Hand-over note: six-axis industrial robot arm for training cells

I visited the state agency that equips vocational colleges. It's putting out a framework tender for jointed six-axis arms that load lathes and move workpieces between conveyors. We should plan for 300 arms a year. The drive cabinets are a separate lot and feed the motors with 220 V three-phase.

What the arm has to do:
- Carry 10 kg, gripper included, at a reach of 1651 mm from the base's turning axis to the wrist centre.
- Turn at 130°/s or more on the three main axes and 250°/s or more on the wrist axes. The base must sweep at least 280°.
- Return to a taught point within ±0.1 mm, because students load chucks with it.
- Hold its load when the power fails.
- Run in school workshops with dust and coolant mist: IP54, 0 to 45 °C.
- Meet EN ISO 10218-1, including mechanical stops that hold at full speed, load and reach.

What it must fit:
- The colleges' pedestals are 600 mm high with tops 450 mm square. Each has four M16 anchors on a 310 mm square.
- Their grippers have four M5 screws on a 60 mm circle, a 31.5 mm spigot and a 6 mm pin 25 mm from the centre, midway between two screws.
- The workshop cranes lift 250 kg.

College technicians do the repairs. They want to change any motor on site with hand tools and set the joint's zero again afterwards.

The tender scores price heavily, but the agency has had bad luck with the cheapest arms. This is a middle-priced product.

We're machine builders with our own machine shop. At this volume there's no money for hard tooling, and we can't make precision reducers or servo motors ourselves.

# The design

**What the outstretched arm asks**

I put the shoulder 205 mm ahead of the base axis and 465 mm up, which leaves the turret's centre free for motor 1. The lower arm is 660 long. The forearm line runs 140 above the elbow axis and 773 forward, so the reach is 205 + 660 + √(773² + 140²) = 1651 mm.

My mass tally is 63 kg for the base, 71 for the turret with its drives, 33.5 for the lower arm, 19.5 for the elbow, 15 for the forearm and 3.5 for the head. With everything level, the shoulder holds 98 N × 1.69 m for a payload centred 130 mm in front of the flange, about 50 N m for the head, 181 for the forearm, 126 for the elbow and 108 for the lower arm. That comes to some 630 N m. A 7.7 N m servo through 121 to 1 at 0.8 efficiency gives 745, and I rate the axis at 740. So it needs no spring or counterweight, either of which would add mass and something more to service.

I also consider moving the elbow's motor and reducer down to the shoulder and driving the elbow by a parallel rod. That takes away 7.7 kg × 9.81 × 0.66 m = 50 N m out of 630, less the rod's own weight, and the rod limits the elbow's swing. Both stay at the elbow. There the load is about 210 N m: 100 from the payload, 28 from the head and 84 from the forearm. The reducer is rated 245, and the 3.2 N m motor could give 310.

Axes 1 to 3 get bought cycloidal reducers, whose own angular-contact bearings carry the next link. A pinion of 18 teeth drives three crank gears of 54, and 40 ring pins make up the rest: 120 to 1 on axis 1 and 121 on the other two. At 150°/s motor 1 turns at 3000 rpm, which is its top speed.

**Iron below, aluminium above**

With no hard tooling and 300 sets a year, the links are sand castings with about 1° of draft and 2 to 3 mm of stock on machined faces. Welded links would need jigs and stress relief for every arm. The base is grey iron, with a pedestal for reducer 1 on a 20 mm deck and a rib to each foot. If I allow three times the standing moment of the arm and its payload about axis 1, some 2.4 kN m, the worst anchor, with the arm over a corner, sees 2400 / 0.438 = 5.5 kN.

The turret and lower arm are ductile iron. The lower arm is a hollow box with 7.5 mm walls, Ø186 at the shoulder and 125 across the waist. I estimate about 225 MPa at its open ends at axis 1's peak torque, still to be tested. Reversed at every hard start, that's the fatigue limit of a smooth bar of this iron (224 MPa), so the ends must be thickened or the peak cut. Cast aluminium would yield there. Beyond the elbow the loads are lower and every kilogram hangs on the shoulder, so the elbow, forearm and head are A356.

Smaller round pieces are mostly turned from aluminium or steel, and plates are laser-cut and, where they carry threads, tapped. On reducers and links a pilot centres the piece and a diamond pin fixes its angle. The pin is free along the radius, so it doesn't fight the pilot.

**A short wrist**

A motor and reducer in line inside the head would take 110 + 48 mm before the tool flange even starts. I want the flange 110 from the wrist centre, so both wrist motors lie in the root of the forearm's fork and a toothed belt runs down each cheek. One drives the bend reducer. The other turns a cross shaft on the bend axis, and a pair of mitre gears takes that drive into the last reducer, in the head's nose. The cost is that bending the wrist also turns axis 6, which the controller has to correct.

The bend axis is rated 25 N m. The head takes about 1.4, so a 10 kg load may have its centre (25 − 1.4) / 98 = 0.24 m from the wrist centre, or 130 mm in front of the flange. Axis 6, at 16 N m, allows 160 mm off its own line, as long as the centre stays within that 0.24 m.

For axis 4 I choose a hollow strain wave unit with a crossed roller bearing. Its motor sits above it in the elbow, 70 mm away by belt. The bearing is rated for 580 N m of tilt, and I estimate 550 in the hardest start. That's a thin margin on an estimate, so hard starts must be capped or the bearing enlarged.

**Stopping a full-speed swing**

The arm's inertia about axis 1 is about 100 kg m² at full reach, so at 150°/s it carries ½ × 100 × 2.62² = 340 J. One polyurethane block, 26 × 34 × 62, sits in a steel housing on the base. The turret's lug enters from either side and squeezes the whole block against the far cheek, so the same 55 cm³ serves both ends. I expect 28 mm of stroke and a peak of 23 kN, to be tested. That puts 23 000 / 50 = 460 MPa of shear on the housing's 8 mm round dowel, so the dowel is hardened. But at 0.221 m that blow is 5.1 kN m, 2.6 times axis 1's peak torque, which would put some 580 MPa on the lower arm's open ends. Its iron breaks at 500, and axis 4's bearing would be far over its 580 N m, so the buffer must be longer. Axes 2 and 3 have a buffer at each end. On axis 2 the outstretched arm brings some 240 J. The rear stop catches it 14° from level, where its weight adds 630 × cos 14° × 0.021 / 0.126 = 102 J over some 21 mm of squeeze, 126 mm from the axis. That makes about 340 J. On the 24 cm³ of axis 3's buffers it would be over twice as much for the volume as on axis 1, so axis 2's buffers measure 40 × 32 × 51 and hold the same 55 cm³ each. They have 1185 mm² under load against axis 1's 884, so I expect a peak of 23 × 1185 / 884 = 31 kN. The arm's lug is narrower to make room for them, and the swing stays. But they stand free, 47 mm of polyurethane on a side of 32, and may lean as they're squeezed, so that's still the weaker stop and may need side walls. Neither axis's sum holds its motor's rotor yet, some 50 J each, so both need longer buffers.

**Twelve leads across the joints**

Each motor has a brake and an absolute encoder, hence one power lead and one encoder lead. All twelve lie in a slack loop in the base round reducer 1, and a hatch opens on both of its clips. Eight cross the shoulder in a self-supporting corrugated conduit, 700 long, and climb part of the way inside the lower arm. They then loop beyond motor 3's end, where two leave for that motor and six enter the elbow. The four wrist leads pass through axis 4 in an acetal tube with a 30 mm bore and take the twist between two clips. Running everything outside would be cheaper, but it would snag on machine doors.

**Building and repairing it**

Assembly runs upward: base with reducer 1, turret, harness loop, motor 1, lower arm, motor 2, elbow, motor 3. The forearm is built up with reducer 4 at the bench and pushed into the elbow's collar. The head is held between the cheeks while the bend reducer comes in through the near one, because the cast fork would leave only about 0.3 mm to slide the head past a fitted reducer and its O-ring.

Motors 1 and 2 unbolt from outside. Motor 3 comes out once the cable loop is unclipped, motor 4 through the elbow's rear hatch, and the wrist motors from under the side covers. The brake leaves with its motor, so the arm has to be propped or hung from the workshop crane first. That warning still has to go at the head of the manual's page for each motor. For the zero, every axis has paired notches that take a 3 mm blade. On axis 5 cast ribs show the place, but alone they'd set it less finely, so one notch is milled into the near cheek's boss and one into the head, and the blade drops in from above. It has 0.2 mm of play 48 mm from the axis, which is 0.24°. On axis 6 the same play at 35 mm is 0.33°.

**Verdicts**

- Payload of 10 kg at full reach: met for holding, at 630 of 740 N m on the shoulder and 210 of 245 on the elbow, with the load's centre within 130 mm of the flange. At that limit the bend axis is at its full 25 N m, with nothing in hand. Motor heat over a working cycle and axis 4's bearing in hard starts are to be tested.
- Reach: met, 1651 mm.
- Speed: met by ratio and motor speed, 148 to 160°/s on the main axes and 300 to 500 on the wrist, against 130 and 250.
- Base sweep: met, 330° against 280°.
- Repeatability of ±0.1 mm: to be tested.
- Holding without power: a brake on every motor; their grip is to be tested.
- IP54 and 0 to 45 °C: to be tested. There are gaskets, lip seals and sealed cable entries, but the base's well and the lower arm stay open, with only sheathed leads in them. The motors' order text must still name both limits.
- EN ISO 10218-1: not met yet, as axis 1's stop overloads the lower arm. Once that's mended, the stops are to be tested at full speed, axis 2's first. The rest of the standard can only be judged together with the drive cabinet.
- Pedestal: met. The feet are 374 across on the 450 top, with Ø18 holes on the 310 square; the connector box overhangs the back edge by 32 mm. At 125° forward the elbow comes down to the level of the feet, so that end of the range can't be used on a bare floor.
- Gripper face: met, with four M5 threads on a 60 mm circle, a 31.5 mm recess and a 6 mm pin hole 25 mm out, midway between two threads. Grippers to ISO 9409-1 will need an adapter plate.
- Mass: met against 250 kg. I budgeted 196; the tally is 206 before harness and grease, mostly because I stiffened the base and lower arm.
- Supply: met, all six motors are 220 V.
- Motor change on site: to be tested by a technician, motor 4 first, which has the tightest way out.
- Setting the zero: to be tested on all six axes. Axis 5's notches leave 0.24° of play, less than axis 6's 0.33°. Axis 2's let the outstretched wrist move 0.2 / 93 × 1446 = 3 mm, the most of any, so all need a closer blade, and taught points must be checked afterwards.
- Price: not costed.

design.py (build123d, millimetres) builds the pieces and their assembly, and ends with product, the parts list, where each made piece names the folder of its shop programs. Its other words: bodies: what moves as one, the first standing still; joins: how the copies of a body hold; joints: a tree, each at 0 in the pose drawn; stops: copies that meet at the end of a range; couples: gears, screws, belts and cables; cables: drawn only; order: each copy with the way it comes from, and how far; show: about six seconds of the product at work; stands: false if it is held, hung or bolted down; mounted: what a wall, door or bench holds; carries: the load of its use; yearly: how many are made in a year; spec: the ratings, loads, sizes and flows of such a product; drives: what moves each axis; tools: tool points with their payload; unit: two parts of one bought reducer or screw. Part 1 of 5:

FILE: design.py
"""Six-axis industrial arm: 10 kg payload, 1651 mm reach, 196 kg."""

import math
from collections import namedtuple
from functools import cache

from build123d import *


# ---------------------------------------------------------------- axes
SHOULDER_X, SHOULDER_Z = 205, 465  # axis 2, ahead of axis 1 and above the floor
ARM_L = 660  # axis 2 to axis 3
FOREARM_RISE = 140  # axis 3 up to axis 4
FOREARM_L = 773  # axis 3 forward to the wrist centre
FLANGE_X = 110  # wrist centre to the tool face
SHOULDER = (SHOULDER_X, SHOULDER_Z)
ORIGIN = (0, 0)

# ---------------------------------------------------------------- shop sizes
DRAFT = 1.1  # on walls that leave the sand
STOCK = 3  # on cast faces that are machined
BLEND, SMALL_BLEND = 3, 2  # at the roots of cast walls and bosses, and of pads and lugs
CAST_EDGE = 1  # bevel or round on a casting's square outside edges
LEAD = 0.5  # lead-in of bores and spigots
EDGE_BREAK, EDGE_RUN = 0.5, 0.3  # on cut edges that a hand meets, and how far the cutter's point passes them
PILOT_PLAY = 0.04  # comes off the spigot
WIDE_PILOT_PLAY = 0.14  # where only a belt follows, or dowels or an O-ring centre the piece
BEARING_GRIP, BEARING_PLAY = 0.02, 0.02  # a bearing's tight ring and its sliding ring
TRIM_CORD, TRIM_GROOVE_W, TRIM_GROOVE = 1.5, 2, 1.3  # O-rings that hold the caps and the nose ring, squeezed 13%
TRIM_LEAD, TRIM_LEAD_ANGLE = 1.5, 15  # the cone that eases a cap's O-ring into its seat
CORD_LEAD = (2, 20)  # depth and angle of the cone at each bore that a grease O-ring enters
NOTCH_W, NOTCH_H = 3.2, 3  # zero notches: at zero a 3 mm blade drops into both of a pair
REAM_STOCK, REAM_RUN = 0.2, 1  # a dowel hole is drilled so much smaller and deeper
Dowel = namedtuple("Dowel", "d length")  # m6, half in each piece
DOWEL_8, DOWEL_6 = Dowel(8, 20), Dowel(6, 12)  # ISO 8734, hardened, for the slew stop's blow; ISO 2338
# A pilot or a round dowel centres each piece, and a diamond pin clocks it: its head bears on two lands and is free along the radius
Diamond = namedtuple("Diamond", "d length shank land")
DIAMOND_8, DIAMOND_6, DIAMOND_4, DIAMOND_3, DIAMOND_LONG = Diamond(8, 20, 10, 1.6), Diamond(6, 12, 6, 1), Diamond(4, 10, 5, 0.8), Diamond(3, 8, 4, 0.6), Diamond(4, 20, 5, 0.8)
DIAMOND_GRIP, DIAMOND_PLAY, DIAMOND_ANGLE = 0.015, 0.03, 60  # shank p6, head e7, and the angle between the flats beside a land
GASKET_T = 1
GASKET_GAP = 0.8  # a gasket as its screws squeeze it
PITCH = {3: 0.5, 4: 0.7, 5: 0.8, 6: 1, 8: 1.25, 10: 1.5, 12: 1.75}
TAP_DRILL = {3: 2.5, 4: 3.3, 5: 4.2, 6: 5, 8: 6.8, 10: 8.5, 12: 10.2}
CLEARANCE = {3: 3.4, 4: 4.5, 5: 5.5, 6: 6.6, 8: 9, 10: 11}
CAP_HEAD = {3: (5.5, 2.5), 4: (7, 3), 5: (8.5, 4), 6: (10, 5), 8: (13, 6), 10: (16, 8), 12: (18, 10)}  # ISO 4762: head, key

# ---------------------------------------------------------------- bought drives
Servo = namedtuple("Servo", "side flange body cap_d cap pilot pilot_h circle screw shaft shaft_l key key_h end_screw")
SERVO_130 = Servo(130, 14, 153, 100, 48, 110, 5, 145, 8, 22, 57, 6, 2.5, 6)
SERVO_80 = Servo(80, 10, 150, 72, 28, 70, 3, 90, 6, 19, 35, 6, 2.5, 5)
SERVO_400 = Servo(60, 8, 108, 54, 22, 50, 3, 70, 5, 14, 30, 5, 2, 5)
SERVO_200 = SERVO_400._replace(body=88)
SHAFT_SHOULDER = 4  # on the 60 frame
Plug = namedtuple("Plug", "d height thread pitch outlet")
PLUGS_LARGE = Plug(30, 19, 22, 1, 22), Plug(28, 19, 17, 1, 21)  # power and encoder: neither fits the other's socket
PLUGS_SMALL = Plug(16, 14, 12, 1, 14), Plug(14, 14, 9, 0.5, 13)
SERVO_RIBS, SERVO_RIB_PITCH, SERVO_RIB_Y = 4, 5, 28  # two bands of fine ribs on each side of the large motors
Buffer = namedtuple("Buffer", "length width height")  # polyurethane on a steel plate; its length lies along the radius
BUFFER, SHOULDER_BUFFER, BUFFER_PLATE, BUFFER_BORE = Buffer(30, 32, 32), Buffer(40, 32, 51), 4, 11  # axis 2's hold 55 cm3 each, as axis 1's does

Cycloid = namedtuple("Cycloid", "flange_d circle screw pilot carrier length nose flange_front seat bore module face bolt_r bolt bolt_angles dowel dowel_r case_dowel")
CYCLOID_80 = Cycloid(189, 174, 8, 160, 136, 74, 12, 20, 40, 38, 1, 10, 53, 10, (41.5, 60, 78.5), DIAMOND_8, 40, DIAMOND_6)
CYCLOID_25 = Cycloid(133, 123, 5, 113, 98, 62, 10, 16, 32, 33, 0.7, 8, 39, 8, (47, 73), DIAMOND_6, 28, DIAMOND_4)
CASE_SCREWS, RING_PINS = 16, 40
PINION_TEETH, CRANK_TEETH, CRANKS = 18, 54, 3
GEAR_SET_BACK = 2  # crank gears behind the carrier's face
CORD, CORD_GROOVE_W, CORD_GROOVE = 2, 2.7, 1.55  # O-rings on the reducers' pilots
CARRIER_CORD_Z, CASE_CORD_Z = 3.3, 8
CORD_UNDER, TRIM_UNDER = 5, 3  # a free ring's bore is so much under its seat's: the grease rings are stretched 1 to 2% on their grooves' floors
WASHER_T, WASHER_M5, SEALING_RINGS = 1, (5.3, 10), {5: (5.2, 7.5), 6: (6.2, 10)}

Wave = namedtuple("Wave", "flange_d flange circle screws screw body depth out_z out_d out_circle out_screws out_screw bore in_d in_z in_circle dowel_r")
WAVE_20 = Wave(95, 8, 84, 12, 3, 74, 25.5, 19, 62, 38, 8, 4, 21, 34, 31.5, 27.5, 19)
WAVE_17 = Wave(80, 7, 71, 8, 3, 62, 28, 20, 52, 23, 6, 4, 0, 16, 32.5, 0, 20)
Hat = namedtuple("Hat", "body circle screws screw depth out_z out_d flange out_circle bore in_d in_z in_circle")  # its wide flange is the output
WAVE_32 = Hat(115, 100, 12, 5, 0, 40.5, 142, 19.5, 132, 36, 50, 14, 43)
WAVE_RATIO, WAVE_PROUD, WAVE_PILOT = 50, 3, 2  # the output stands proud of the housing and enters its seat
WAVE_CORD_Z, FACE_CORD_BORE, FACE_GROOVE = 6, 50, 1.5  # O-rings on reducer 6's pilot and in reducer 5's output face
INPUT_SCREWS, INPUT_PILOT = 6, 4

# ---------------------------------------------------------------- base
DRUM_D, DRUM_TOP, DRUM_BOTTOM = 383, 224, 5
WELL_D, DECK_TOP, DECK_T, DECK_BLEND = 354, 42, 20, 10  # the well holds the cables' slack
DECK_RIB_T, DECK_RIB_Z = 14, 5  # a rib runs under the deck from the pedestal to each foot
FOOT_PITCH, FOOT_HOLE, FOOT_T, FOOT_EDGE, FOOT_W, FOOT_R = 310, 18, 26, 187, 92, 40
GUSSET_T, GUSSET_TOP, GUSSET_TOE, FOOT_BLEND = 10, 66, 8, 6
RELIEF_W, RELIEF_TOP = 136, 15  # in the skirt's front
SIDE_BOSS_X, SIDE_BOSS_Z, SIDE_BOSS_D, SIDE_BOSS_Y = 74, 107, 32, 194
BOX_X, BOX_W, BOX_BOTTOM, BOX_TOP, BOX_WALL, BOX_EDGE_R, BOX_BLEND = -260, 244, 15, 168, 13, 4, 8
BOX_ROOM_Z = (36, 144)  # a thick roof carries the post into the drum
POST_X, POST_L, POST_TOP, POST_BLEND = -216, 24, 207, 5
POST_W = 134
STOP_1 = 166  # where the turret's lug meets the buffer
# One long buffer serves both ends of axis 1: 55 cm3 of polyurethane take the outstretched arm's 340 J in 28 of stroke, at 23 kN
SLEW_BUFFER_L, SLEW_PLATE, SLEW_PLATE_T, SLEW_PLATE_R, SLEW_PAD = 74, (28, 40), 6, 5, (26, 34)
STOP_FRONT, STOP_BACK_T, STOP_CHEEK_T, STOP_RAIL_T, STOP_SLOT = -207, 6, 10, 6, (22, 24)  # the block round it, and the lug's way through its cheeks
STOP_FOOT_W, STOP_FOOT_T, STOP_SCREW_X, STOP_SCREW_Y, STOP_DOWEL_Y, STOP_HEAD_D, STOP_HEAD_Z = 134, 16, -218, 56, 22, 17.5, 6
SERVICE_W, SERVICE_Z, SERVICE_R, SERVICE_Y = 84, (50, 198), 12, 194  # a hatch in the drum's far side opens the well at both clips of the slack loop
SERVICE_RIM, SERVICE_COVER_T, SERVICE_SCREW_X = (10, 19), 3.04, 40
ZERO_1 = 90  # notches in the drum's rim and under the disc
PEDESTAL_D, PEDESTAL_WALL, CUP_FLOOR, CUP_T = 198, 13, 100, 12
PORT_H, PORT_R, PORT_Z = 100, 10, 92  # two openings in the box's back
SOCKET_PORT, BATTERY_PORT = (-96, 10), (28, 100)  # their spans in y
PLATE_W, PLATE_H, PLATE_R, PLATE_T, PLATE_SEAM = 230, 138, 6, 6.35, 19  # connector plate and battery lid side by side
PLATE_SCREWS = [(y, PORT_Z + z) for y in (-105, PLATE_SEAM - 10, PLATE_SEAM + 10, 105) for z in (-60, 60)]
Housing = namedtuple("Housing", "length cut holes poles pins")
MOTOR_HOUSING, ENCODER_HOUSING = Housing(93, (86, 35), (103, 32), (10, 4), True), Housing(73, (66, 35), (83, 32), (7, 6), False)  # sizes 16 B and 10 B
SOCKET_Y, SOCKET_RISE = -43, 33  # both hoods, 57 over their levers, latch one above the other
TRANSIT_ANGLE, TRANSIT_R, TRANSIT_WALL, TRANSIT_HOLE = 194, 192, 20, 56  # the leads' sealed way from the box into the well
EARTH_AT, EARTH_X = (0, 128), -194  # earth screw in the box
DRAINS_R = 117
BOARD_Y, BOARD_W, BOARD_H, BOARD_T, BOARD_INSET, STANDOFF_L = 64, 66, 88, 1.6, 4.5, 10
Clip = namedtuple("Clip", "bore reach screw")  # each closes on its sleeved bundle, which is 0.5 to 1 larger
CLIP_12, CLIP_10, CLIP_8, CLIP_4 = Clip(28, 27, 6), Clip(25, 27, 6), Clip(21, 27, 6), Clip(15, 18, 5)  # by the number of leads
CLIP_BAND, CLIP_W, CLIP_FOOT_T = 2.5, 15, 2
HARNESS_R, HARNESS_Z, CLIP_RIB_W, CLIP_RIB_END, CLIP_RIB_BLEND = 144, (60, 209), 20, 10, 6  # the slack loop round axis 1, and the ribs on pedestal and hub that carry its clips
CLIP_PORT_SCREW, CLIP_PORT_PLUG = 12, 10  # a plugged hole lets the driver reach each clip of the wrist's leads
CUP_PORT, SKIRT_PORT, SKIRT_PAD_Y = (0, 45), (0, 12), 174  # a hose leads reducer 1's grease to a plug in the far side

# ---------------------------------------------------------------- turret
DISC_D, DISC_BOTTOM, DISC_TOP = 400, 227, 243
LUG_X, LUG_W, LUG_TOP = 227, 28, 247
MARK_Y, MARK_L, MARK_W, MARK_H = -163, 56, 25, 3
HOOD_R, HOOD_TOP, HOOD_ANGLE = 190, 291, 37
HOOD_BAY, HOOD_BAY_R = -76, 26  # the hood's top opens beside motor 1
BULGE_AT, BULGE_R = (-116, -72), 27
WALL_Y, WALL_T, WALL_END = 90, 11, 113
WALL_NOTCH = 80  # in the far wall: drains the motor's well and lets a key reach the grease plug
SWEEP = [(-72, HOOD_TOP + 3), (14, 337), (77, 413)]  # the near wall's hollow top edge
WALL_WEB = 6  # a web joins that wall to the column over their whole lap, and slopes into the well's corner
SIDE_PAD_X, SIDE_PAD_L, SIDE_PAD_Y, SIDE_PAD_TOP = 6, 80, -101, 318
BARREL_D, BARREL_NEAR, BARREL_FAR = 201, -93, 8
CLIP_BOSS_AT, CLIP_BOSS_D, CLIP_BOSS_TOP = (131, -16), 42, 556
# A corrugated conduit, 700 between its glands, arches across axis 2 from a plate on that boss to the arm. It stands clear of castings, motors and buffers, and bends to R70 at the least
CONDUIT_D, CONDUIT_AT, CONDUIT_PLATE_T, CONDUIT_PLATE_PITCH = 28.5, (126, 45), 4.76, 20
GLAND_D, GLAND_H, GLAND_FLANGE, GLAND_FLANGE_T, GLAND_PITCH, GLAND_HOLE = 38, 32, (74, 50), 5, 58, 36  # its two swivelling ends, which grip the leads too
COLUMN_NEAR, COLUMN_FRONT, COLUMN_KNEE, COLUMN_KNEE_R, COLUMN_WALL = -77, 190, 283, 30, 12
STOP_R, STOP_ANGLES, STOP_L, STOP_Y = 126, (206, 270), 34, -113
STOPS_2, STOPS_3 = (-76, 126), (-77, 160)  # where axes 2 and 3 meet their buffers
ZERO_2, ZERO_3 = 146, 45  # notches across the joints
DATUM_1_D, DATUM_3_D = 48, 42  # bored with a reducer's pilot, so that the motor's pilot can be set from it
CARRIER_1_Z, CARRIER_2_Y, CARRIER_3_Y = 178, -104, -117  # the reducers' output faces
CARRIER_PILOT, HUB_WEB = 9, 18
HUB_1_D = 160
MOTOR_LAND_1, MOTOR_LAND_2 = 244, 11
ADAPTER_T, ADAPTER_SPIGOT, ADAPTER_SPIGOT_H = 14, 124, 7
ADAPTER_DOWEL_CIRCLE, ADAPTER_DOWEL_ANGLE = 140, 35  # a dowel and a diamond pin centre each motor flange, and so its pinion between the crank gears
TURRET_FIXTURE = (-48, -107)  # a screw holds the casting here on the mill
CABLE_WAY_R = (116, 172)  # from the well up into the hood and out at its far side

# ---------------------------------------------------------------- lower arm, from axis 2
ARM_R2, ARM_R3, ARM_WAIST, ARM_WALL = 93, 79, 62.5, 7.5
ARM_INNER, ARM_OUTER_LOW, ARM_OUTER_HIGH, ARM_EDGE_R = -117, -203, -196, 11
RIM_LOW, RIM_HIGH = -149, -151
SCOOP_LOW, SCOOP_HIGH = (48, 139), (626, 545)  # where each end's slope leaves the rim, and meets the outer face
RECESS_LOW, RECESS_HIGH, SCOOP_R = -137, -141, 150
ARM_COVE, LIP_W = 13, 10  # the corners of the hollow and of both mouths, and the outer wall's edge on each slope
LIP_T, LIP_L, LIP_RUN, LIP_R = 16, 16, 70, 5  # behind each mouth a bead thickens the outer wall, where the box hands its twist to the flanks
RAMP_LOW, RAMP_HIGH = (90, 170), (590, 530)  # each recess's floor runs down into the hollow
HAUNCH, HAUNCH_ANGLE = ((15, 86), (115, 44), (260, 72)), 50  # slopes inside both flanks at the shoulder: height, and half width on the recess's floor
CAP_D2, CAP_D3, CAP_T = 150, 124, 4
ARM_PADS, ARM_PAD_L, ARM_PAD_W, ARM_PAD_Y, ARM_PAD_PITCH = (172, 518), 53, 24, -207, 30
GROMMET_HOLE = 44  # cable ways in the arm's inner face and the elbow's far wall
ARM_WINDOWS = (185, 372)
LUG_2_R, LUG_2_Y = (112, 161), -81  # one solid sector carries both faces that strike the turret's buffers
LUG_3_R, LUG_3_Y = (112, 152), -76  # carries the buffers for the elbow's ear
BRACKET_X, BRACKET_TOP, BRACKET_W, BRACKET_T, BRACKET_BEND, BRACKET_CORNER = 13, 343, 50, 4.76, 5, 5  # takes the harness across below the elbow's sweep
BRACKET_FOOT, BRACKET_L, BRACKET_CLIPS, BRACKET_SCREWS = 50, 169, (77, 157), ((-14, -36), (14, -36))

# ---------------------------------------------------------------- elbow, from axis 3
ELBOW_BACK, ELBOW_FRONT, ELBOW_TOP, ELBOW_BOTTOM, ELBOW_W, ELBOW_R, ELBOW_WALL = -75, 118, 266, 54, 144, 24, 7
BELLY_D, BELLY_END, BELLY_NOSE = 164, 88, (133, 62)
NECK_D, NECK_Y, ELBOW_FACE = 152, -98, -108
RING_D, RING_BACK, RING_FACE = 162, 99, 149
BLISTERS = ((68, 134), (46, 148))
TOP_BOSS_D, TOP_BOSS_Z = 30, 276
TOP_BOSSES = [(x, y) for x in (-20, 70) for y in (-52, 52)]
EAR_R, EAR_ANGLES, EAR_Y, EAR_WEB = (112, 140), (27, 70), -107, 48  # from EAR_WEB on, a web runs down to the neck
STUB_AT, STUB_D, STUB_Y = (122, 99), 28, -90
MOTOR_3_Y, MOTOR_POCKET_D = -38, 134
HATCH_W, HATCH_Z = 108, (84, 235)
BACK_COVER_W, BACK_COVER_Z, BACK_COVER_H, BACK_COVER_R = 126, (60, 255), 28, 25
BACK_COVER_SCREWS = [(y, z) for y in (-24, 24) for z in (74, 242)]
ENTRY_AT = (-24, 130)
LOOP_HEADING, LOOP_REACH = 260, 70  # the harness's loop lies beyond motor 3's end, and a clip on a post holds it
LOOP_BELLY, LOOP_R = (-185, 230, -130), 90  # with 560 between its clips, each bend stays over ten diameters of its thickest lead
LOOP_POST_D, LOOP_POST_L, LOOP_BOSS_D, LOOP_BOSS_Y = 18, 66, 24, 78
PLATE_LUG_D, PLATE_SEAT_D, PLATE_LUG_STOCK = 18, 20, 2
CLAMP_EARS, CLAMP_EAR_R, CLAMP_EAR_D, CLAMP_EAR_T = (230, 275), 92, 22, 20  # under the belly: screws hold the casting by them on the mill
COUPLER_D, COUPLER_L, COUPLER_Y = 15, 56, 0  # the wrist's four leads part here
TIE_W, TIE_T, TIE_EYE, TIE_REACH, TIE_RISE = 7.6, 1.3, 12, 39, 20.5
ROLL_CLIP_X, CLIP_LUG_D, ROLL_LUG_NECK = 68, 16, 12  # a clip holds the wrist's leads on axis 4; its lug comes from the near wall, between the ways to two of reducer 4's screws
COLLAR_D, COLLAR_END, COLLAR_SPIGOT, COLLAR_CIRCLE, RING_SCREWS = 147, 196.5, 118, 130, 8
OUTPUT_4_X, OUTPUT_RING_END, OUTPUT_SPIGOT = 199.5, 208, 88
ZERO_4 = 180  # notches in the ring, the collar and the output ring
TUBE_D, TUBE_BORE, TUBE_L, TUBE_RIM_D, TUBE_RIM = 34, 30, 94, 50, 3

# ---------------------------------------------------------------- forearm and wrist, from the wrist centre
FORE_BACK = OUTPUT_RING_END - FOREARM_L
FORE_FLANGE, FORE_TUBE_D, FORE_WALL = 20, 98, 7
FORK_L, FORK_R, FORK_Y, FORK_RIM = 294, 70, 82, 12
GAP_BACK, GAP_TOP_BACK, GAP_KNEE, GAP_NEAR, GAP_FAR = -128, -153, 38, -55, 53
CHEEK_BOSS_D, CHEEK_NEAR = 110, -42
POCKET_Y, MOTOR_SEAT_Y = 64, 62
HAND_WINDOW_L, HAND_WINDOW_TOP = 78, 56  # in the cheek at each wrist motor's tail, for its plugs
FORE_CLIP_X = -380  # a second clip holds the wrist's leads in the tube's mouth
STRIP_X, STRIP_L, STRIP_W, STRIP_H, STRIP_Y, STRIP_PITCH = -233, 98, 14, 4, 41, 80
ZERO_RIBS_X = (-44, -6)
ZERO_5, ZERO_5_L, ZERO_5_FLOOR = 90, 5, 46  # notches in the head's near face and on top of the near cheek's boss: the blade drops in from above
COVER_T, COVER_DOME_R, COVER_H, COVER_WALL = 4, 59, 23, 4
COVER_SCREW_R = 64.5
OUTPUT_5_Y = -38
HEAD_D, HEAD_NEAR, HEAD_FAR, HEAD_WALL_Y, HEAD_BORE = 100, -40, 50, -30, 60
HEAD_STEPS = ((92, 48), (80, 63))
HEAD_PAD_Z, HEAD_PAD_X, HEAD_PAD_Y = 56, (-22, 20), (0, 36)
HEAD_RIB_X, HEAD_RIB_Y, HEAD_RIB_L, HEAD_RIB_W, HEAD_RIB_Z = 40, 13, 12, 6, 51
HEAD_PORT_Y = 8  # grease goes in under the gear room and out behind it
ZERO_6 = 135  # notches in the head's front and the flange's rim
NOSE_D, NOSE_END, NOSE_SKIRT = 71, 92, 74.5
TOOL_D, TOOL_T, TOOL_HUB_D, TOOL_CIRCLE, TOOL_RECESS, TOOL_RECESS_H = 70, 17, 58, 60, 31.5, 8
TOOL_SCREW, TOOL_PIN_D, TOOL_PIN_R, TOOL_PIN_H = 5, 6, 25, 8  # the pin clocks the tool
SUPPORT_BEARING, SUPPORT_Y, SUPPORT_FLOAT = (50, 65, 7), 42, 0.5  # 6810
CROSS_BEARING, CROSS_BEARING_Y = (15, 28, 7), (32, 59)  # 6902
HEAD_SEAL, HEAD_SEAL_Y, HEAD_SEAL_LEAD = (48, 62, 8), 33, (2, 20)  # shuts the gear room inboard of that bearing, and runs on the sleeve
HEAD_DATUM_D, CORE_PLUG_H, CORE_PLUG_GRIP = 20, 5, 0.12  # bored with the bearing's seat, so that reducer 5's seat can be set from it, and then plugged
CROSS_SEAL = (18, 26, 4)  # runs on the spacer
SLEEVE_PILOT, SLEEVE_FLANGE_D, SLEEVE_CIRCLE, SLEEVE_END = 56, 80, 68, 66
MITRE_MODULE, MITRE_TEETH, MITRE_BACK, MITRE_FACE, MITRE_BORE, MITRE_HUB, MITRE_SCREW = 1.5, 20, 30, 6, 10, 25, 24
MITRE_FLAT, MITRE_SHAFT_END = 4.5, 12
SHIM, SHIM_T = (10, 16), 0.5  # DIN 988 behind each mitre gear, chosen to set the mesh

# ---------------------------------------------------------------- belt stages, HTD 5M
BELT_PITCH, BELT_W, BELT_LAND, BELT_BACK, BELT_TOOTH_W, BELT_TOOTH_H = 5, 9, 0.57, 1.17, 3, 1.45
GROOVE_W, GROOVE_DEPTH = 3.2, 2.16
SMALL_TEETH, LARGE_TEETH = 25, 40
BELT_4_TEETH, BELT_5_TEETH, BELT_6_TEETH = 61, 148, 107
PULLEY_FACE, PULLEY_END, PULLEY_RIM_D, PULLEY_RIM, PULLEY_HUB_D = 10.5, 34.5, 44, 1.5, 28  # PULLEY_END: from the motor's face
BELT_PLANE = PULLEY_END - PULLEY_FACE / 2
MOTOR_PLATE_L, MOTOR_PLATE_W, MOTOR_PLATE_T, MOTOR_PLATE_R, SLOT_TRAVEL = 76, 100, 6.35, 12, 6
MOTOR_PLATE_SCREWS = [(u, v) for u in (-21, 21) for v in (-42, 42)]
MOTOR_4_X = 89
SEAL_130, SEAL_80 = (35, 52, 7), (30, 47, 7)


def pitch_r(teeth):
    return teeth * BELT_PITCH / math.tau


def belt_span(teeth, first, second):
    """The distance between two pulleys that a belt of so many teeth fits."""
    step, span = pitch_r(second) - pitch_r(first), teeth * BELT_PITCH / 3
    for _ in range(20):
        lean = math.asin(step / span)
        span = ((teeth - (first + second) / 2) * BELT_PITCH - 2 * step * lean) / (2 * math.cos(lean))
    return span


MOTOR_4_Z = FOREARM_RISE + belt_span(BELT_4_TEETH, SMALL_TEETH, LARGE_TEETH)
MOTOR_5_X = -belt_span(BELT_5_TEETH, SMALL_TEETH, LARGE_TEETH)
MOTOR_6_X = -belt_span(BELT_6_TEETH, SMALL_TEETH, SMALL_TEETH)
SLOPE = math.tan(math.radians(DRAFT))


# ================================================================ plain solids
# An axis is a name such as "-Y". A place across it is the pair of the other two coordinates.
def way(axis):
    return spot(axis, ORIGIN, -1 if axis[0] == "-" else 1)


def spot(axis, at, along):
    xyz = list(at)
    xyz.insert("XYZ".index(axis[-1]), along)
    return Vector(*xyz)


def facing(axis, at, along):
    return Plane(spot(axis, at, along), x_dir=(0, 1, 0) if axis[-1] == "X" else (1, 0, 0), z_dir=way(axis))


def polar(r, angle, at=ORIGIN):
    return at[0] + r * math.cos(math.radians(angle)), at[1] + r * math.sin(math.radians(angle))


def circle(d, count, at=ORIGIN, start=0.0):
    return [polar(d / 2, start + 360 * k / count, at) for k in range(count)]


def across(axis, at, along, r, angle, offset, lean=0.0):
    """A face parallel to a radius and offset from it, looking away from it; its x runs outward, and it leans toward the axis."""
    out, side = spot(axis, polar(1, angle), 0), spot(axis, polar(1, angle + math.copysign(90, offset)), 0)
    normal = side + way(axis) * math.tan(math.radians(lean))
    return Plane(spot(axis, at, along) + out * r + side * abs(offset), x_dir=out, z_dir=normal).location


def rod(axis, at, d, start, end, draft=0.0):
    """A cylinder; with draft it narrows from start to end."""
    plane, length = facing(("+" if end > start else "-") + axis[-1], at, start), abs(end - start)
    if draft:
        return Solid.make_cone(d / 2, d / 2 - length * math.tan(math.radians(draft)), length, plane)
    return Solid.make_cylinder(d / 2, length, plane)


def outline(*corners):
    """A face through corners (u, v) or (u, v, radius)."""
    face = Face(Wire.make_polygon([(*c[:2], 0) for c in corners]))
    for u, v, *radius in corners:
        if radius and radius[0]:
            face = face.fillet_2d(radius[0], [face.vertices().sort_by_distance((u, v, 0))[0]])
    return face


def oblong(at, length, width, radius=0.0):
    return outline(*[(at[0] + a * length / 2, at[1] + b * width / 2, radius) for a, b in ((-1, -1), (1, -1), (1, 1), (-1, 1))])


def hull(a, ra, b, rb):
    """Two circles and their outer tangents."""
    heading = math.degrees(math.atan2(b[1] - a[1], b[0] - a[0]))
    spread = math.degrees(math.acos((ra - rb) / math.dist(a, b)))
    p = [polar(ra, heading + t, a) for t in (spread, 180, -spread)] + [polar(rb, heading + t, b) for t in (-spread, 0, spread)]
    return Face(Wire([Edge.make_three_point_arc(*p[:3]), Edge.make_line(p[2], p[3]), Edge.make_three_point_arc(*p[3:]), Edge.make_line(p[5], p[0])]))


def sector(inner, outer, first, last, inset=0.0):
    """Its ends are parallel to the radii at first and last, and stand inset within them."""
    p = [polar(r, t) for r in (inner, outer) for turn in [math.degrees(math.asin(inset / r))] for t in (first + turn, (first + last) / 2, last - turn)]
    return Face(Wire([Edge.make_line(p[0], p[3]), Edge.make_three_point_arc(*p[3:]), Edge.make_line(p[5], p[2]), Edge.make_three_point_arc(*p[2::-1])]))


def laid(axis, face, along):
    """A face drawn in (u, v), laid across the axis."""
    return face.moved(Location(spot(axis, ORIGIN, along)) * {"X": Plane.YZ, "Y": Plane.XZ, "Z": Plane.XY}[axis[-1]].location)


def prism(axis, face, start, end, draft=0.0):
    """An extrusion; with draft it narrows from start to end."""
    face, run = laid(axis, face, start), spot(axis, ORIGIN, end - start)
    if not draft:
        return Solid.extrude(face, run)
    return Solid.extrude_taper(face if face.normal_at().dot(run) > 0 else -face, run, draft)


def parted(axis, face, parting, low, high):
    """An extrusion that is drafted both ways from a parting."""
    return prism(axis, face, parting, low, DRAFT).fuse(prism(axis, face, parting, high, DRAFT))


def block(x, y, z):
    return Solid.make_box(x[1] - x[0], y[1] - y[0], z[1] - z[0], Plane((x[0], y[0], z[0])))


def rounded(solid, axis, radius):
    """The solid with the rim of its furthest face along the axis rounded."""
    return solid.fillet(radius, solid.faces().sort_by(Axis((0, 0, 0), way(axis)))[-1].edges())


def bevelled(solid, axis, length):
    """The solid with the rim of its furthest face along the axis bevelled."""
    return solid.chamfer(length, None, solid.faces().sort_by(Axis((0, 0, 0), way(axis)))[-1].edges())


def spun(profile, plane=Plane.XY):
    """A profile of (radius, height) turned about the plane's normal."""
    return Solid.revolve(laid("Y", outline(*profile), 0), 360, Axis.Z).moved(plane.location)


def blend(part, solid, radius, where=lambda at: True):
    """Adds a solid to the part being built, with a fillet round its root, or on those edges of it whose middles lie where given."""
    add(solid)
    fillet([e for e in part.edges(Select.NEW) if where(e.center())], radius)


# ================================================================ machined features
# The axis points from the work toward the spindle; mouth and floor are coordinates along it.
Seat = namedtuple("Seat", "name axis at d mouth floor cored fit lead", defaults=(0, False, (LEAD, 45)))  # round pocket; a fit has a lead-in: depth, angle
Land = namedtuple("Land", "name axis at length width mouth floor radius")  # flat face within a rounded rectangle
Drilled = namedtuple("Drilled", "name axis points d mouth depth sink", defaults=(0,))  # sink: countersink across
Sunk = namedtuple("Sunk", "name axis points d mouth depth")  # counterbore with a flat floor
Tapped = namedtuple("Tapped", "name axis points d mouth depth through", defaults=(0,))  # through: the drill's depth, where it passes a wall or stops short in it
Reamed = namedtuple("Reamed", "name axis points d mouth depth")  # H7
Notch = namedtuple("Notch", "name axis at angle inner outer mouth depth")  # a slot along a radius
Broken = namedtuple("Broken", "name axis at d mouth")  # the outer edge of a faced boss


def drill_depth(hole):
    """How deep a hole has its drill's full diameter."""
    if isinstance(hole, Reamed):
        return hole.depth + REAM_RUN
    return hole.through or hole.depth + 3 * PITCH[hole.d] if isinstance(hole, Tapped) else hole.depth


def drill_size(hole):
    return TAP_DRILL[hole.d] if isinstance(hole, Tapped) else round(hole.d - REAM_STOCK * isinstance(hole, Reamed), 2)


def dowel_hole(name, axis, at, dowel, mouth):
    return Reamed(name, axis, [at], dowel.d, mouth, dowel.length / 2)


def notch_ends(f):
    return polar(f.inner + NOTCH_W / 2, f.angle, f.at), polar(f.outer + NOTCH_W, f.angle, f.at)


def swarf(f):
    """The solids that a feature takes away."""
    if isinstance(f, Land):
        return [prism(f.axis, oblong(f.at, f.length, f.width, f.radius), f.floor, f.mouth)]
    if isinstance(f, Notch):
        (inner, outer), up = notch_ends(f), sum(way(f.axis))
        return [prism(f.axis, hull(inner, NOTCH_W / 2, outer, NOTCH_W / 2), f.mouth - up * f.depth, f.mouth + up)]
    if isinstance(f, Broken):
        r = f.d / 2
        return [spun([(r - EDGE_BREAK, 0), (r + EDGE_RUN, -EDGE_BREAK - EDGE_RUN), (r + EDGE_BREAK + 2 * EDGE_RUN, 0)], facing(f.axis, f.at, f.mouth))]
    if isinstance(f, Seat):
        r, depth, (lead, angle) = f.d / 2, abs(f.mouth - f.floor), f.lead
        mouth = [(r, -lead), (r + lead * math.tan(math.radians(angle)), 0)] if f.fit else [(r, 0)]
        return [spun([(0, -depth), (r, -depth), *mouth, (0, 0)], facing(f.axis, f.at, f.mouth))]
    r, depth = f.d / 2, drill_depth(f)
    if isinstance(f, Sunk):
        return [spun([(0, -depth), (r, -depth), (r, 0), (0, 0)], facing(f.axis, at, f.mouth)) for at in f.points]
    if isinstance(f, Drilled):
        wall = [(r, -depth), (r, r - f.sink / 2), (f.sink / 2, 0)] if f.sink else [(r, -depth), (r, 0)]
    elif depth > f.depth:
        wall = [(drill_size(f) / 2, -depth), (drill_size(f) / 2, -f.depth), (r, -f.depth), (r, 0)]
    else:
        wall = [(r, -depth), (r, 0)]
    return [spun([(0, -depth - 0.6 * wall[0][0]), *wall, (0, 0)], facing(f.axis, at, f.mouth)) for at in f.points]


def machine(features):
    """Cuts the features into the part being built."""
    for feature in features:
        add(swarf(feature), mode=Mode.SUBTRACT)


def carrier_bolts(unit, at=ORIGIN):
    return [polar(unit.bolt_r, 360 * k / CRANKS + angle, at) for k in range(CRANKS) for angle in unit.bolt_angles]


def case_screws(unit, at=ORIGIN):
    return circle(unit.circle, CASE_SCREWS, at)


def between_screws(d, count, at=ORIGIN, start=0.0):
    """A dowel's place on a ring of screws."""
    return polar(d / 2, start + 180 / count, at)


def case_dowel(unit, at=ORIGIN):
    return between_screws(unit.circle, CASE_SCREWS, at)


def carrier_dowel(unit, at=ORIGIN):
    return polar(unit.dowel_r, 180 / CRANKS, at)


def from_behind(at):
    return at[0], -at[1]


def output_dowel(unit):
    return between_screws(2 * unit.dowel_r, unit.out_screws)


def buffer_holes(faces):
    with Locations(*faces):
        machine([BUFFER_HOLE])


BUFFER_HOLE = Tapped("buffer screw", "+Z", [ORIGIN], 6, 0, 10)


def motor_screws(servo, at=ORIGIN):
    return circle(servo.circle, 4, at, 45)


# ================================================================ base
FEET = [(x * FOOT_PITCH / 2, y * FOOT_PITCH / 2) for x in (-1, 1) for y in (-1, 1)]
SEAT_1_Z = CARRIER_1_Z - CYCLOID_80.seat
TURRET_CLIP_ANGLES = (112, 78)
TRANSIT = Plane((*polar(TRANSIT_R, TRANSIT_ANGLE), PORT_Z), x_dir=(0, 0, 1), z_dir=(*polar(1, TRANSIT_ANGLE), 0))


def clip_height(clip):
    return clip.bore / 2 + CLIP_BAND


def clip_seat(z, up):
    """A clip's place on a drafted rib that faces the hatch, for a loop at that height; up: the screw lies above (1) or below (-1) it."""
    along = Vector(0, SLOPE, -up).normalized()
    out = Vector(0, 1, up * SLOPE).normalized()
    return Plane(Vector(0, HARNESS_R, z) - along * CLIP_12.reach - out * clip_height(CLIP_12), x_dir=along, z_dir=out).location


def clip_rib(seat, inner, root):
    """The rib under a clip's seat, from that radius outward; it grows from the height root."""
    at, up = seat.position, math.copysign(1, seat.position.Z - root)
    front = at.Y + abs(at.Z - root) * SLOPE
    return prism("Z", outline((-CLIP_RIB_W / 2, inner), (CLIP_RIB_W / 2, inner), (CLIP_RIB_W / 2, front, 2), (-CLIP_RIB_W / 2, front, 2)), root, at.Z + up * CLIP_RIB_END, DRAFT)


LOOP_SEATS = clip_seat(HARNESS_Z[0], 1), clip_seat(HARNESS_Z[1], -1)  # the loop's fixed end and its moving end
CLIP_HOLE = Tapped("clip screw", "+Z", [ORIGIN], CLIP_12.screw, 0, 11)
SERVICE_MID, SERVICE_H = (0, sum(SERVICE_Z) / 2), SERVICE_Z[1] - SERVICE_Z[0]
SERVICE_PAD = (SERVICE_W + 2 * SERVICE_RIM[0], SERVICE_H + 2 * SERVICE_RIM[1])
SERVICE_HOLES = [(u * SERVICE_SCREW_X, v * (SERVICE_H + SERVICE_RIM[1]) / 2) for u in (-1, 1) for v in (-1, 1)]


def port_outline(span, z=0.0):
    return oblong((sum(span) / 2, z), span[1] - span[0], PORT_H, PORT_R)


def box_end(x):
    """A section of the bevel that is cast round the box's back; its last millimetre outlasts the facing."""
    inset = BOX_X + STOCK + CAST_EDGE - x
    low, high, r = BOX_W / 2 - inset, BOX_W / 2 - (BOX_TOP - FOOT_T) * SLOPE - inset, BOX_EDGE_R + 2 - inset
    return laid("X", outline((-low, BOX_BOTTOM + inset), (low, BOX_BOTTOM + inset), (high, BOX_TOP - inset, r), (-high, BOX_TOP - inset, r)), x).outer_wire()


@cache
def base_skin():
    side = FOOT_W / math.sqrt(2)
    toe = (2 * FOOT_EDGE - side) / math.sqrt(2)
    foot = outline((FOOT_EDGE, FOOT_EDGE - side, 20), (FOOT_EDGE, FOOT_EDGE, FOOT_R), (FOOT_EDGE - side, FOOT_EDGE, 20), (80, 80 + side), (80 + side, 80))
    box = oblong((BOX_X - STOCK + 80, 0), 160, BOX_W, 5)
    drum = DRUM_D / 2
    with BuildPart() as base:
        add(rounded(rod("Z", ORIGIN, DRUM_D, FOOT_T, DRUM_TOP, DRAFT), "+Z", CAST_EDGE))
        add(rounded(prism("Z", box, FOOT_T, BOX_TOP, DRAFT), "+Z", BOX_EDGE_R))
        fillet([e for e in base.edges(Select.NEW) if e.center().Z > FOOT_T + 1], BOX_BLEND)
        add(rounded(rod("Z", ORIGIN, DRUM_D, FOOT_T, DRUM_BOTTOM, DRAFT), "-Z", 3))
        add(prism("Z", box, FOOT_T, BOX_BOTTOM, DRAFT))
        blend(base, prism("Z", oblong((POST_X, 0), POST_L + 1.5, POST_W, 4), BOX_TOP - 1, POST_TOP + STOCK, DRAFT), POST_BLEND)
        for x in (-SIDE_BOSS_X, SIDE_BOSS_X):
            for end in ("-Y", "+Y"):
                blend(base, rounded(rod(end, (x, SIDE_BOSS_Z), SIDE_BOSS_D, way(end).Y * 150, way(end).Y * SIDE_BOSS_Y), end, 2), 5)
        add(rounded(prism("Y", oblong(SERVICE_MID, *SERVICE_PAD, SERVICE_R), WELL_D / 2 - 10, SERVICE_Y), "+Y", CAST_EDGE))
        with PolarLocations(0, 4):
            add(prism("Z", foot, FOOT_T, -STOCK, DRAFT))
        with PolarLocations(0, 4, 45):
            add(spun([(drum - 5, FOOT_T), (drum + FOOT_BLEND + 1, FOOT_T), (drum + FOOT_BLEND + 1, FOOT_T + 0.01), (drum, FOOT_T + 0.01, FOOT_BLEND), (drum - 0.5, FOOT_T + 12), (drum - 5, FOOT_T + 12)]) & block((0, toe), (1 - FOOT_W / 2, FOOT_W / 2 - 1), (0, GUSSET_TOP)))
            for y in ((GUSSET_T - FOOT_W) / 2, (FOOT_W - GUSSET_T) / 2):
                root, tip = oblong((toe - GUSSET_TOE - 20, y), 40, GUSSET_T), oblong((toe - GUSSET_TOE - 33, y), 14, GUSSET_T - 2)
                add(Solid.make_loft([laid("Z", root, FOOT_T).outer_wire(), laid("Z", tip, GUSSET_TOP).outer_wire()], True))
    return base.part


@cache
def base_room():
    """The connector box, walled off from the well, and the hollow under the deck."""
    cup, well, pedestal, top = CYCLOID_80.pilot / 2 - STOCK, WELL_D / 2, PEDESTAL_D / 2, SEAT_1_Z + STOCK
    inner = pedestal - PEDESTAL_WALL
    with BuildPart() as room:
        add(prism("X", oblong((0, sum(BOX_ROOM_Z) / 2), BOX_W - 2 * BOX_WALL - 4, BOX_ROOM_Z[1] - BOX_ROOM_Z[0], 6), BOX_X + BOX_WALL + 5, -135))
        add(rod("Z", ORIGIN, WELL_D + 20, 0, BOX_TOP), mode=Mode.SUBTRACT)
        add(spun([(0, CUP_FLOOR), (cup, CUP_FLOOR, 3), (cup, top), (pedestal, top, 2), (pedestal, DECK_TOP, DECK_BLEND), (well, DECK_TOP, 6), (well, DRUM_TOP + 1), (0, DRUM_TOP + 1)]))
        add(spun([(0, -STOCK - 1), (well, -STOCK - 1), (well, DECK_TOP - DECK_T, 6), (inner, DECK_TOP - DECK_T, 6), (inner, CUP_FLOOR - CUP_T, 6), (0, CUP_FLOOR - CUP_T)]))
        rib = outline((inner + 8, DECK_TOP - DECK_T + 1), (inner + 8, DECK_TOP - DECK_T - 1), (inner + 50, DECK_RIB_Z, 30), (well + 1, DECK_RIB_Z), (well + 1, DECK_TOP - DECK_T + 1))
        with PolarLocations(0, 4, 45):
            add(prism("Y", rib, -DECK_RIB_T / 2, DECK_RIB_T / 2), mode=Mode.SUBTRACT)
        add(clip_rib(LOOP_SEATS[0], pedestal - 5, DECK_TOP - 1), mode=Mode.SUBTRACT)
        fillet(room.edges(Select.NEW).group_by(Axis.Z)[0], CLIP_RIB_BLEND)
        add(prism("Y", oblong(SERVICE_MID, SERVICE_W, SERVICE_H, SERVICE_R), well - 12, SERVICE_Y + 1))
        with Locations(TRANSIT):
            add(rod("Z", ORIGIN, TRANSIT_HOLE + 18, 0, -TRANSIT_WALL), mode=Mode.SUBTRACT)
            add(rod("Z", ORIGIN, TRANSIT_HOLE, 1, -TRANSIT_WALL - 1))
        add(rod("X", EARTH_AT, 18, EARTH_X, -well - 2), mode=Mode.SUBTRACT)
        add(block((-10, 10), (SKIRT_PAD_Y, well + 1), (0, DECK_TOP - DECK_T + 1)), mode=Mode.SUBTRACT)
        add(prism("X", oblong(ORIGIN, RELIEF_W, 2 * RELIEF_TOP, 6), well - 20, DRUM_D / 2 + 1) & block((0, DRUM_D), (-RELIEF_W, RELIEF_W), (0, RELIEF_TOP)))
        for span in (SOCKET_PORT, BATTERY_PORT):
            add(prism("X", port_outline(span, PORT_Z), BOX_X - 1, BOX_X + 20))
        bevel = Solid.make_loft([box_end(x) for x in (BOX_X, BOX_X + 2 * STOCK)], True)
        add(block((BOX_X - STOCK - 1, BOX_X + 2 * STOCK), (-BOX_W / 2 - 5, BOX_W / 2 + 5), (BOX_BOTTOM - 5, BOX_TOP + 5)) - bevel)
    return room.part


STOP_SCREWS, STOP_DOWELS = ([(STOP_SCREW_X, side * y) for side in (-1, 1)] for y in (STOP_SCREW_Y, STOP_DOWEL_Y))
STOP_DOWEL_SUNK = 12
PLATE_X, SKIRT_Y = BOX_X + STOCK, DRUM_D / 2 - 0.2

BASE_CUTS = dict(
    sole=Seat("soles of the feet", "-Z", ORIGIN, 2.8 * FOOT_EDGE, -STOCK, 0, WELL_D),
    face=Seat("reducer face", "+Z", ORIGIN, PEDESTAL_D + 4, SEAT_1_Z + STOCK, SEAT_1_Z, CYCLOID_80.pilot - 2 * STOCK),
    pilot=Seat("reducer pilot", "+Z", ORIGIN, CYCLOID_80.pilot, SEAT_1_Z, CUP_FLOOR + 3, CYCLOID_80.pilot - 2 * STOCK, True, CORD_LEAD),
    case=Tapped("reducer screws", "+Z", case_screws(CYCLOID_80), 8, SEAT_1_Z, 18),
    port=Tapped("grease port", "-Z", [CUP_PORT], 6, CUP_FLOOR - CUP_T, CUP_T, CUP_T),
    skirt=Tapped("grease plug", "+Y", [SKIRT_PORT], 6, SKIRT_Y, 18, 18),
    drains=Drilled("drains", "+Z", circle(2 * DRAINS_R, 3), CLEARANCE[6], DECK_TOP, DECK_T),
    back=Land("gasket face", "-X", (0, (BOX_BOTTOM + BOX_TOP) / 2), BOX_W + 4, BOX_TOP - BOX_BOTTOM + 4, BOX_X, PLATE_X, 0),
    earth=Tapped("earth screw", "-X", [EARTH_AT], 6, EARTH_X, 11),
    anchors=Drilled("anchor holes", "+Z", FEET, FOOT_HOLE, FOOT_T, FOOT_T + STOCK),
    plate=Tapped("connector plate screws", "-X", PLATE_SCREWS, 5, PLATE_X, 9),
    hatch=Tapped("service cover screws", "+Y", [(u, SERVICE_MID[1] + v) for u, v in SERVICE_HOLES], 5, SERVICE_Y, 10),
    dowel=dowel_hole("reducer dowel", "+Z", case_dowel(CYCLOID_80), CYCLOID_80.case_dowel, SEAT_1_Z),
    post=Land("seat of the stop block", "+Z", (POST_X, 0), POST_L + 4, POST_W + 4, POST_TOP + STOCK, POST_TOP, 0),
    stop=Tapped("stop block screws", "+Z", STOP_SCREWS, 10, POST_TOP, 21.5),
    stop_dowels=Reamed("stop block dowels", "+Z", STOP_DOWELS, DOWEL_8.d, POST_TOP, STOP_DOWEL_SUNK),
    zero=Notch("zero notch", "+Z", ORIGIN, ZERO_1, WELL_D / 2 - NOTCH_W, DRUM_D / 2, DRUM_TOP, NOTCH_H),
)


def make_base():
    with BuildPart() as base:
        add(base_skin())
        add(base_room(), mode=Mode.SUBTRACT)
        machine(BASE_CUTS.values())
        with Locations(LOOP_SEATS[0]):
            machine([CLIP_HOLE])
    return base.part


def make_service_cover():
    return pierced(oblong(ORIGIN, SERVICE_PAD[0] - 2, SERVICE_PAD[1] - 2, SERVICE_R - 1), rounds(SERVICE_HOLES, CLEARANCE[5]), SERVICE_COVER_T)


# The stop block is measured from axis 1 and the post's top. The lug passes through either cheek, and squeezes the whole buffer against the other
STOP_LEVEL = (DISC_BOTTOM + LUG_TOP) / 2 - POST_TOP
STOP_BLOCK_H, STOP_BLOCK_W = STOP_LEVEL + SLEW_PLATE[1] / 2 + STOP_RAIL_T, SLEW_BUFFER_L + 2 * STOP_CHEEK_T
STOP_FLOOR = STOP_FRONT - SLEW_PLATE[0]
STOP_BACK = STOP_FLOOR - STOP_BACK_T
STOP_BLOCK_CUTS = dict(
    pocket=Land("buffer's pocket", "+X", (0, STOP_LEVEL), SLEW_BUFFER_L, SLEW_PLATE[1], STOP_FRONT, STOP_FLOOR, SLEW_PLATE_R),
    slot=Land("lug's way", "+X", (0, STOP_LEVEL), STOP_FOOT_W, STOP_SLOT[1], STOP_FRONT, STOP_FRONT - STOP_SLOT[0], 0),
    heads=Sunk("screw heads", "+Z", STOP_SCREWS, STOP_HEAD_D, STOP_FOOT_T, STOP_FOOT_T - STOP_HEAD_Z),
    screws=Drilled("screw holes", "+Z", STOP_SCREWS, CLEARANCE[10], STOP_HEAD_Z, STOP_HEAD_Z + 1),
    dowels=Reamed("dowel holes", "-Z", STOP_DOWELS, DOWEL_8.d, 0, STOP_LEVEL - SLEW_PLATE[1] / 2 + 1),
)


def make_stop_block():
    with BuildPart() as stop:
        with BuildSketch(Plane.YZ.offset(STOP_BACK)):
            Rectangle(STOP_FOOT_W, STOP_FOOT_T, align=(Align.CENTER, Align.MIN))
            Rectangle(STOP_BLOCK_W, STOP_BLOCK_H, align=(Align.CENTER, Align.MIN))
        extrude(amount=STOP_FRONT - STOP_BACK)
        machine(STOP_BLOCK_CUTS.values())
    return stop.part


def make_slew_buffer():
    """Polyurethane bonded between two steel plates, along y; it is drawn as squeezed into its pocket."""
    with BuildPart() as buffer:
        with BuildSketch(Plane.YZ):
            RectangleRounded(SLEW_BUFFER_L, SLEW_PLATE[1], SLEW_PLATE_R)
            Rectangle(SLEW_BUFFER_L - 2 * SLEW_PLATE_T, SLEW_PLATE[1], mode=Mode.SUBTRACT)
        extrude(amount=SLEW_PLATE[0] / 2, both=True)
        with BuildSketch(Plane.XZ):
            RectangleRounded(*SLEW_PAD, 2)
        extrude(amount=SLEW_BUFFER_L / 2 - SLEW_PLATE_T, both=True)
    return buffer.part


# ================================================================ turret, from axis 1 at floor level
HUB_1_FACE = CARRIER_1_Z - CARRIER_PILOT
SEAT_2_Y = CARRIER_2_Y + CYCLOID_80.seat
BARREL_FLOOR = CARRIER_2_Y + CYCLOID_80.length + 4
LAND_W, BARREL_CORE = SERVO_130.side, CYCLOID_80.pilot - 4
TURRET_CLIPS = [polar(HARNESS_R + CLIP_10.reach, angle) for angle in TURRET_CLIP_ANGLES]
CONDUIT_PLATE_SCREWS = [(CLIP_BOSS_AT[0] + x, CLIP_BOSS_AT[1]) for x in (-CONDUIT_PLATE_PITCH / 2, CONDUIT_PLATE_PITCH / 2)]
BUFFER_Y = STOP_Y + SHOULDER_BUFFER.width / 2
STOP_FACES = [across("Y", SHOULDER, BUFFER_Y, STOP_R, angle, side * STOP_L / 2) for angle, side in zip(STOP_ANGLES, (-1, 1))]


def tangent(point, centre, r, side):
    """Where a line from the point touches the circle."""
    heading = math.degrees(math.atan2(point[1] - centre[1], point[0] - centre[0]))
    return polar(r, heading + side * math.degrees(math.acos(r / math.dist(point, centre))), centre)


def column_outline(inset):
    knee = (COLUMN_FRONT - inset, COLUMN_KNEE + inset / 3)
    front, back = tangent(knee, SHOULDER, BARREL_D / 2 - inset, 1), tangent(SWEEP[2], SHOULDER, BARREL_D / 2, -1)
    if inset:
        return outline((WALL_Y - WALL_T - 20, DISC_TOP + 2), (knee[0] - 10, DISC_TOP + 2, 6), (*knee, 20), front, SHOULDER, (WALL_Y - WALL_T - 20, SHOULDER_Z + 12))
    top = polar(BARREL_D / 2, 45, SHOULDER)
    low = [back, (SWEEP[2][0] + 2, SWEEP[2][1]), (SWEEP[2][0] + 2, DISC_BOTTOM + 2), (COLUMN_FRONT - 8, DISC_BOTTOM + 2), (COLUMN_FRONT - 8, DISC_TOP), (COLUMN_FRONT, DISC_TOP + 12), knee, front]
    column = Face(Wire([*Wire.make_polygon(low, close=False).edges(), Edge.make_three_point_arc(front, top, back)]))
    return column.fillet_2d(COLUMN_KNEE_R, [column.vertices().sort_by_distance((*knee, 0))[0]])


def hood_outline():
    far = [polar(HOOD_R, 180 - HOOD_ANGLE), (-104, WALL_Y - 8), (-74, WALL_Y - 8)]
    near = [(x, -y) for x, y in far]
    hood = Face(Wire([Edge.make_three_point_arc(far[0], (-HOOD_R, 0), near[0]), *Wire.make_polygon([*near, *far[::-1]], close=False).edges()]))
    return hood.fillet_2d(6, hood.vertices().sort_by(Axis.X)[:2])


@cache
def turret_skin():
    sunk, inner, notch = DISC_TOP - 2, WALL_Y - WALL_T, WALL_NOTCH / 2
    with BuildPart() as turret:
        add(rounded(rod("Z", ORIGIN, DISC_D, DISC_BOTTOM, DISC_TOP, DRAFT), "+Z", 4))
        blend(turret, rod("Z", ORIGIN, HUB_1_D + 2, DISC_BOTTOM + 1, HUB_1_FACE - STOCK, DRAFT), 6)
        add(clip_rib(LOOP_SEATS[1], HUB_1_D / 2 - 5, DISC_BOTTOM + 1))
        blend(turret, rounded(prism("Z", oblong((LUG_X - 20, 0), 40, LUG_W, 3), DISC_BOTTOM, LUG_TOP, DRAFT), "+Z", 2), SMALL_BLEND)
        bay = prism("Z", hull((HOOD_BAY, 0), HOOD_BAY_R, ORIGIN, HOOD_BAY_R), HOOD_TOP + 1, sunk - 1, DRAFT)
        blend(turret, rounded(prism("Z", hood_outline(), sunk, HOOD_TOP, DRAFT), "+Z", 2) - bay, BLEND)
        blend(turret, rounded(rod("Z", BULGE_AT, 2 * BULGE_R, sunk, HOOD_TOP - 1, DRAFT), "+Z", 4), BLEND, lambda at: at.Z < DISC_TOP + 0.1 and at.Y < -inner)
        # side walls of the motor's well: the near one sweeps up to the shoulder
        add(prism("Z", outline((notch, inner), (inner, inner, 8), (inner, 0), (WALL_Y + 2, 0), (WALL_Y + 2, WALL_Y + 2, 18), (notch, WALL_Y + 2)), sunk, HOOD_TOP - 1, DRAFT))
        add(prism("Z", outline((-85, inner), (-notch, inner), (-notch, WALL_Y + 2), (-85, WALL_Y + 2)), sunk, HOOD_TOP - 1, DRAFT))
        rim = [SWEEP[2], tangent(SWEEP[2], SHOULDER, BARREL_D / 2 - 2, -1), (WALL_END, SHOULDER_Z), (WALL_END, sunk), (-95, sunk), (-95, HOOD_TOP), SWEEP[0]]
        sweep = Face(Wire([Edge.make_three_point_arc(*SWEEP), *Wire.make_polygon(rim, close=False).edges()]))
        lean = outline((-WALL_Y - 2, DISC_TOP + 0.3, BLEND), (-WALL_Y - 8, DISC_TOP - 0.6), (-WALL_Y - 8, sunk), (-inner + 3, sunk), (-inner - 1.5, SHOULDER_Z + 50), (-WALL_Y + 3.5, SHOULDER_Z + 50))
        buffer_room = prism("Y", Pos(*SHOULDER) * sector(BARREL_D / 2 - 2, BARREL_D, 120, STOP_ANGLES[0], STOP_L / 2), -WALL_Y - 5, 0)
        add((prism("Y", sweep, -WALL_Y - 10, -inner + 5) & prism("X", lean, -100, WALL_END + 1)) - buffer_room)
        web = outline((inner - 2 * WALL_WEB, COLUMN_NEAR - WALL_WEB), (WALL_END, COLUMN_NEAR - WALL_WEB), (WALL_END, COLUMN_NEAR + WALL_WEB), (inner, COLUMN_NEAR + WALL_WEB))
        add((prism("Y", sweep, -WALL_Y, 0) & prism("Z", web, sunk, SHOULDER_Z)) - buffer_room)
        pad = rounded(prism("Z", oblong((SIDE_PAD_X, SIDE_PAD_Y + 9), SIDE_PAD_L + 2, 18, 3), sunk, SIDE_PAD_TOP, DRAFT), "+Z", 1)
        blend(turret, pad & prism("Y", sweep, SIDE_PAD_Y - 1, 0), SMALL_BLEND)
        # shoulder
        add(rounded(prism("Y", column_outline(0), COLUMN_NEAR, BARREL_FAR), "-Y", BLEND))
        add(rod("Y", SHOULDER, BARREL_D, COLUMN_NEAR, BARREL_NEAR - STOCK))
        blend(turret, rounded(prism("Z", oblong(CLIP_BOSS_AT, CLIP_BOSS_D, CLIP_BOSS_D, 14), SHOULDER_Z + 20, CLIP_BOSS_TOP), "+Z", 4), BLEND)
        for angle in STOP_ANGLES:
            stop = oblong((STOP_R, 0), SHOULDER_BUFFER.length, STOP_L).moved(Location(SHOULDER, angle))  # as wide as its buffer
            add(prism("Y", stop, COLUMN_NEAR + 2, STOP_Y))
        add(prism("Y", oblong(SHOULDER, LAND_W, LAND_W, 24), BARREL_FAR - 1, MOTOR_LAND_2 + STOCK))
        add(prism("Z", oblong(ORIGIN, LAND_W, LAND_W, 24), sunk, MOTOR_LAND_1 + STOCK, DRAFT))
        blend(turret, rounded(prism("Z", oblong((-2, MARK_Y), MARK_W, MARK_L, 5), sunk, DISC_TOP + MARK_H, DRAFT), "+Z", 1), 1.5)
    return turret.part


@cache
def turret_room():
    """Both reducer seats, the hollow of the shoulder and the cable way."""
    unit, recess = CYCLOID_80, ADAPTER_SPIGOT / 2 - STOCK
    with BuildPart() as room:
        add(prism("Y", column_outline(COLUMN_WALL), COLUMN_NEAR + COLUMN_WALL, BARREL_FAR - COLUMN_WALL))
        add(rod("Y", SHOULDER, BARREL_D - 4, COLUMN_NEAR, BARREL_FAR), mode=Mode.SUBTRACT)
        add(block((0, LAND_W / 2 + 4), (-WALL_Y, WALL_Y), (0, SHOULDER_Z + 1)), mode=Mode.SUBTRACT)
        wide, narrow = unit.flange_d / 2 - STOCK, BARREL_CORE / 2
        add(spun([(0, BARREL_NEAR - STOCK - 1), (wide, BARREL_NEAR - STOCK - 1), (wide, SEAT_2_Y - STOCK), (narrow, SEAT_2_Y - STOCK), (narrow, BARREL_FLOOR),
                  (recess, BARREL_FLOOR), (recess, MOTOR_LAND_2 + STOCK + 1), (0, MOTOR_LAND_2 + STOCK + 1)], facing("+Y", SHOULDER, 0)))
        seat, web = unit.carrier / 2 - STOCK, CARRIER_1_Z + HUB_WEB + STOCK
        add(spun([(0, HUB_1_FACE - STOCK - 1), (seat, HUB_1_FACE - STOCK - 1), (seat, CARRIER_1_Z - STOCK), (22, CARRIER_1_Z - STOCK), (22, web), (recess, web),
                  (recess, MOTOR_LAND_1 + STOCK + 1), (0, MOTOR_LAND_1 + STOCK + 1)]))
        add(prism("Z", sector(CABLE_WAY_R[0] - 8, CABLE_WAY_R[1] + 6, 180 - HOOD_ANGLE + 7, 180 + HOOD_ANGLE - 7), DISC_BOTTOM - 1, HOOD_TOP - 6.5))
        add(prism("Z", sector(*CABLE_WAY_R, 180 - HOOD_ANGLE - 8, 160), DISC_TOP + 0.5, HOOD_TOP - 7))
    return room.part


TURRET_CUTS = dict(
    hub=Seat("hub face", "-Z", ORIGIN, HUB_1_D + 4, HUB_1_FACE - STOCK, HUB_1_FACE, CYCLOID_80.carrier - 2 * STOCK),
    carrier=Seat("carrier pilot", "-Z", ORIGIN, CYCLOID_80.carrier, HUB_1_FACE, CARRIER_1_Z, 44, True, CORD_LEAD),
    land_1=Land("motor 1 land", "+Z", ORIGIN, LAND_W + 2, LAND_W + 2, MOTOR_LAND_1 + STOCK, MOTOR_LAND_1, 25),
    recess_1=Seat("motor flange 1 pilot", "+Z", ORIGIN, ADAPTER_SPIGOT, MOTOR_LAND_1, CARRIER_1_Z + HUB_WEB, 44, True, CORD_LEAD),
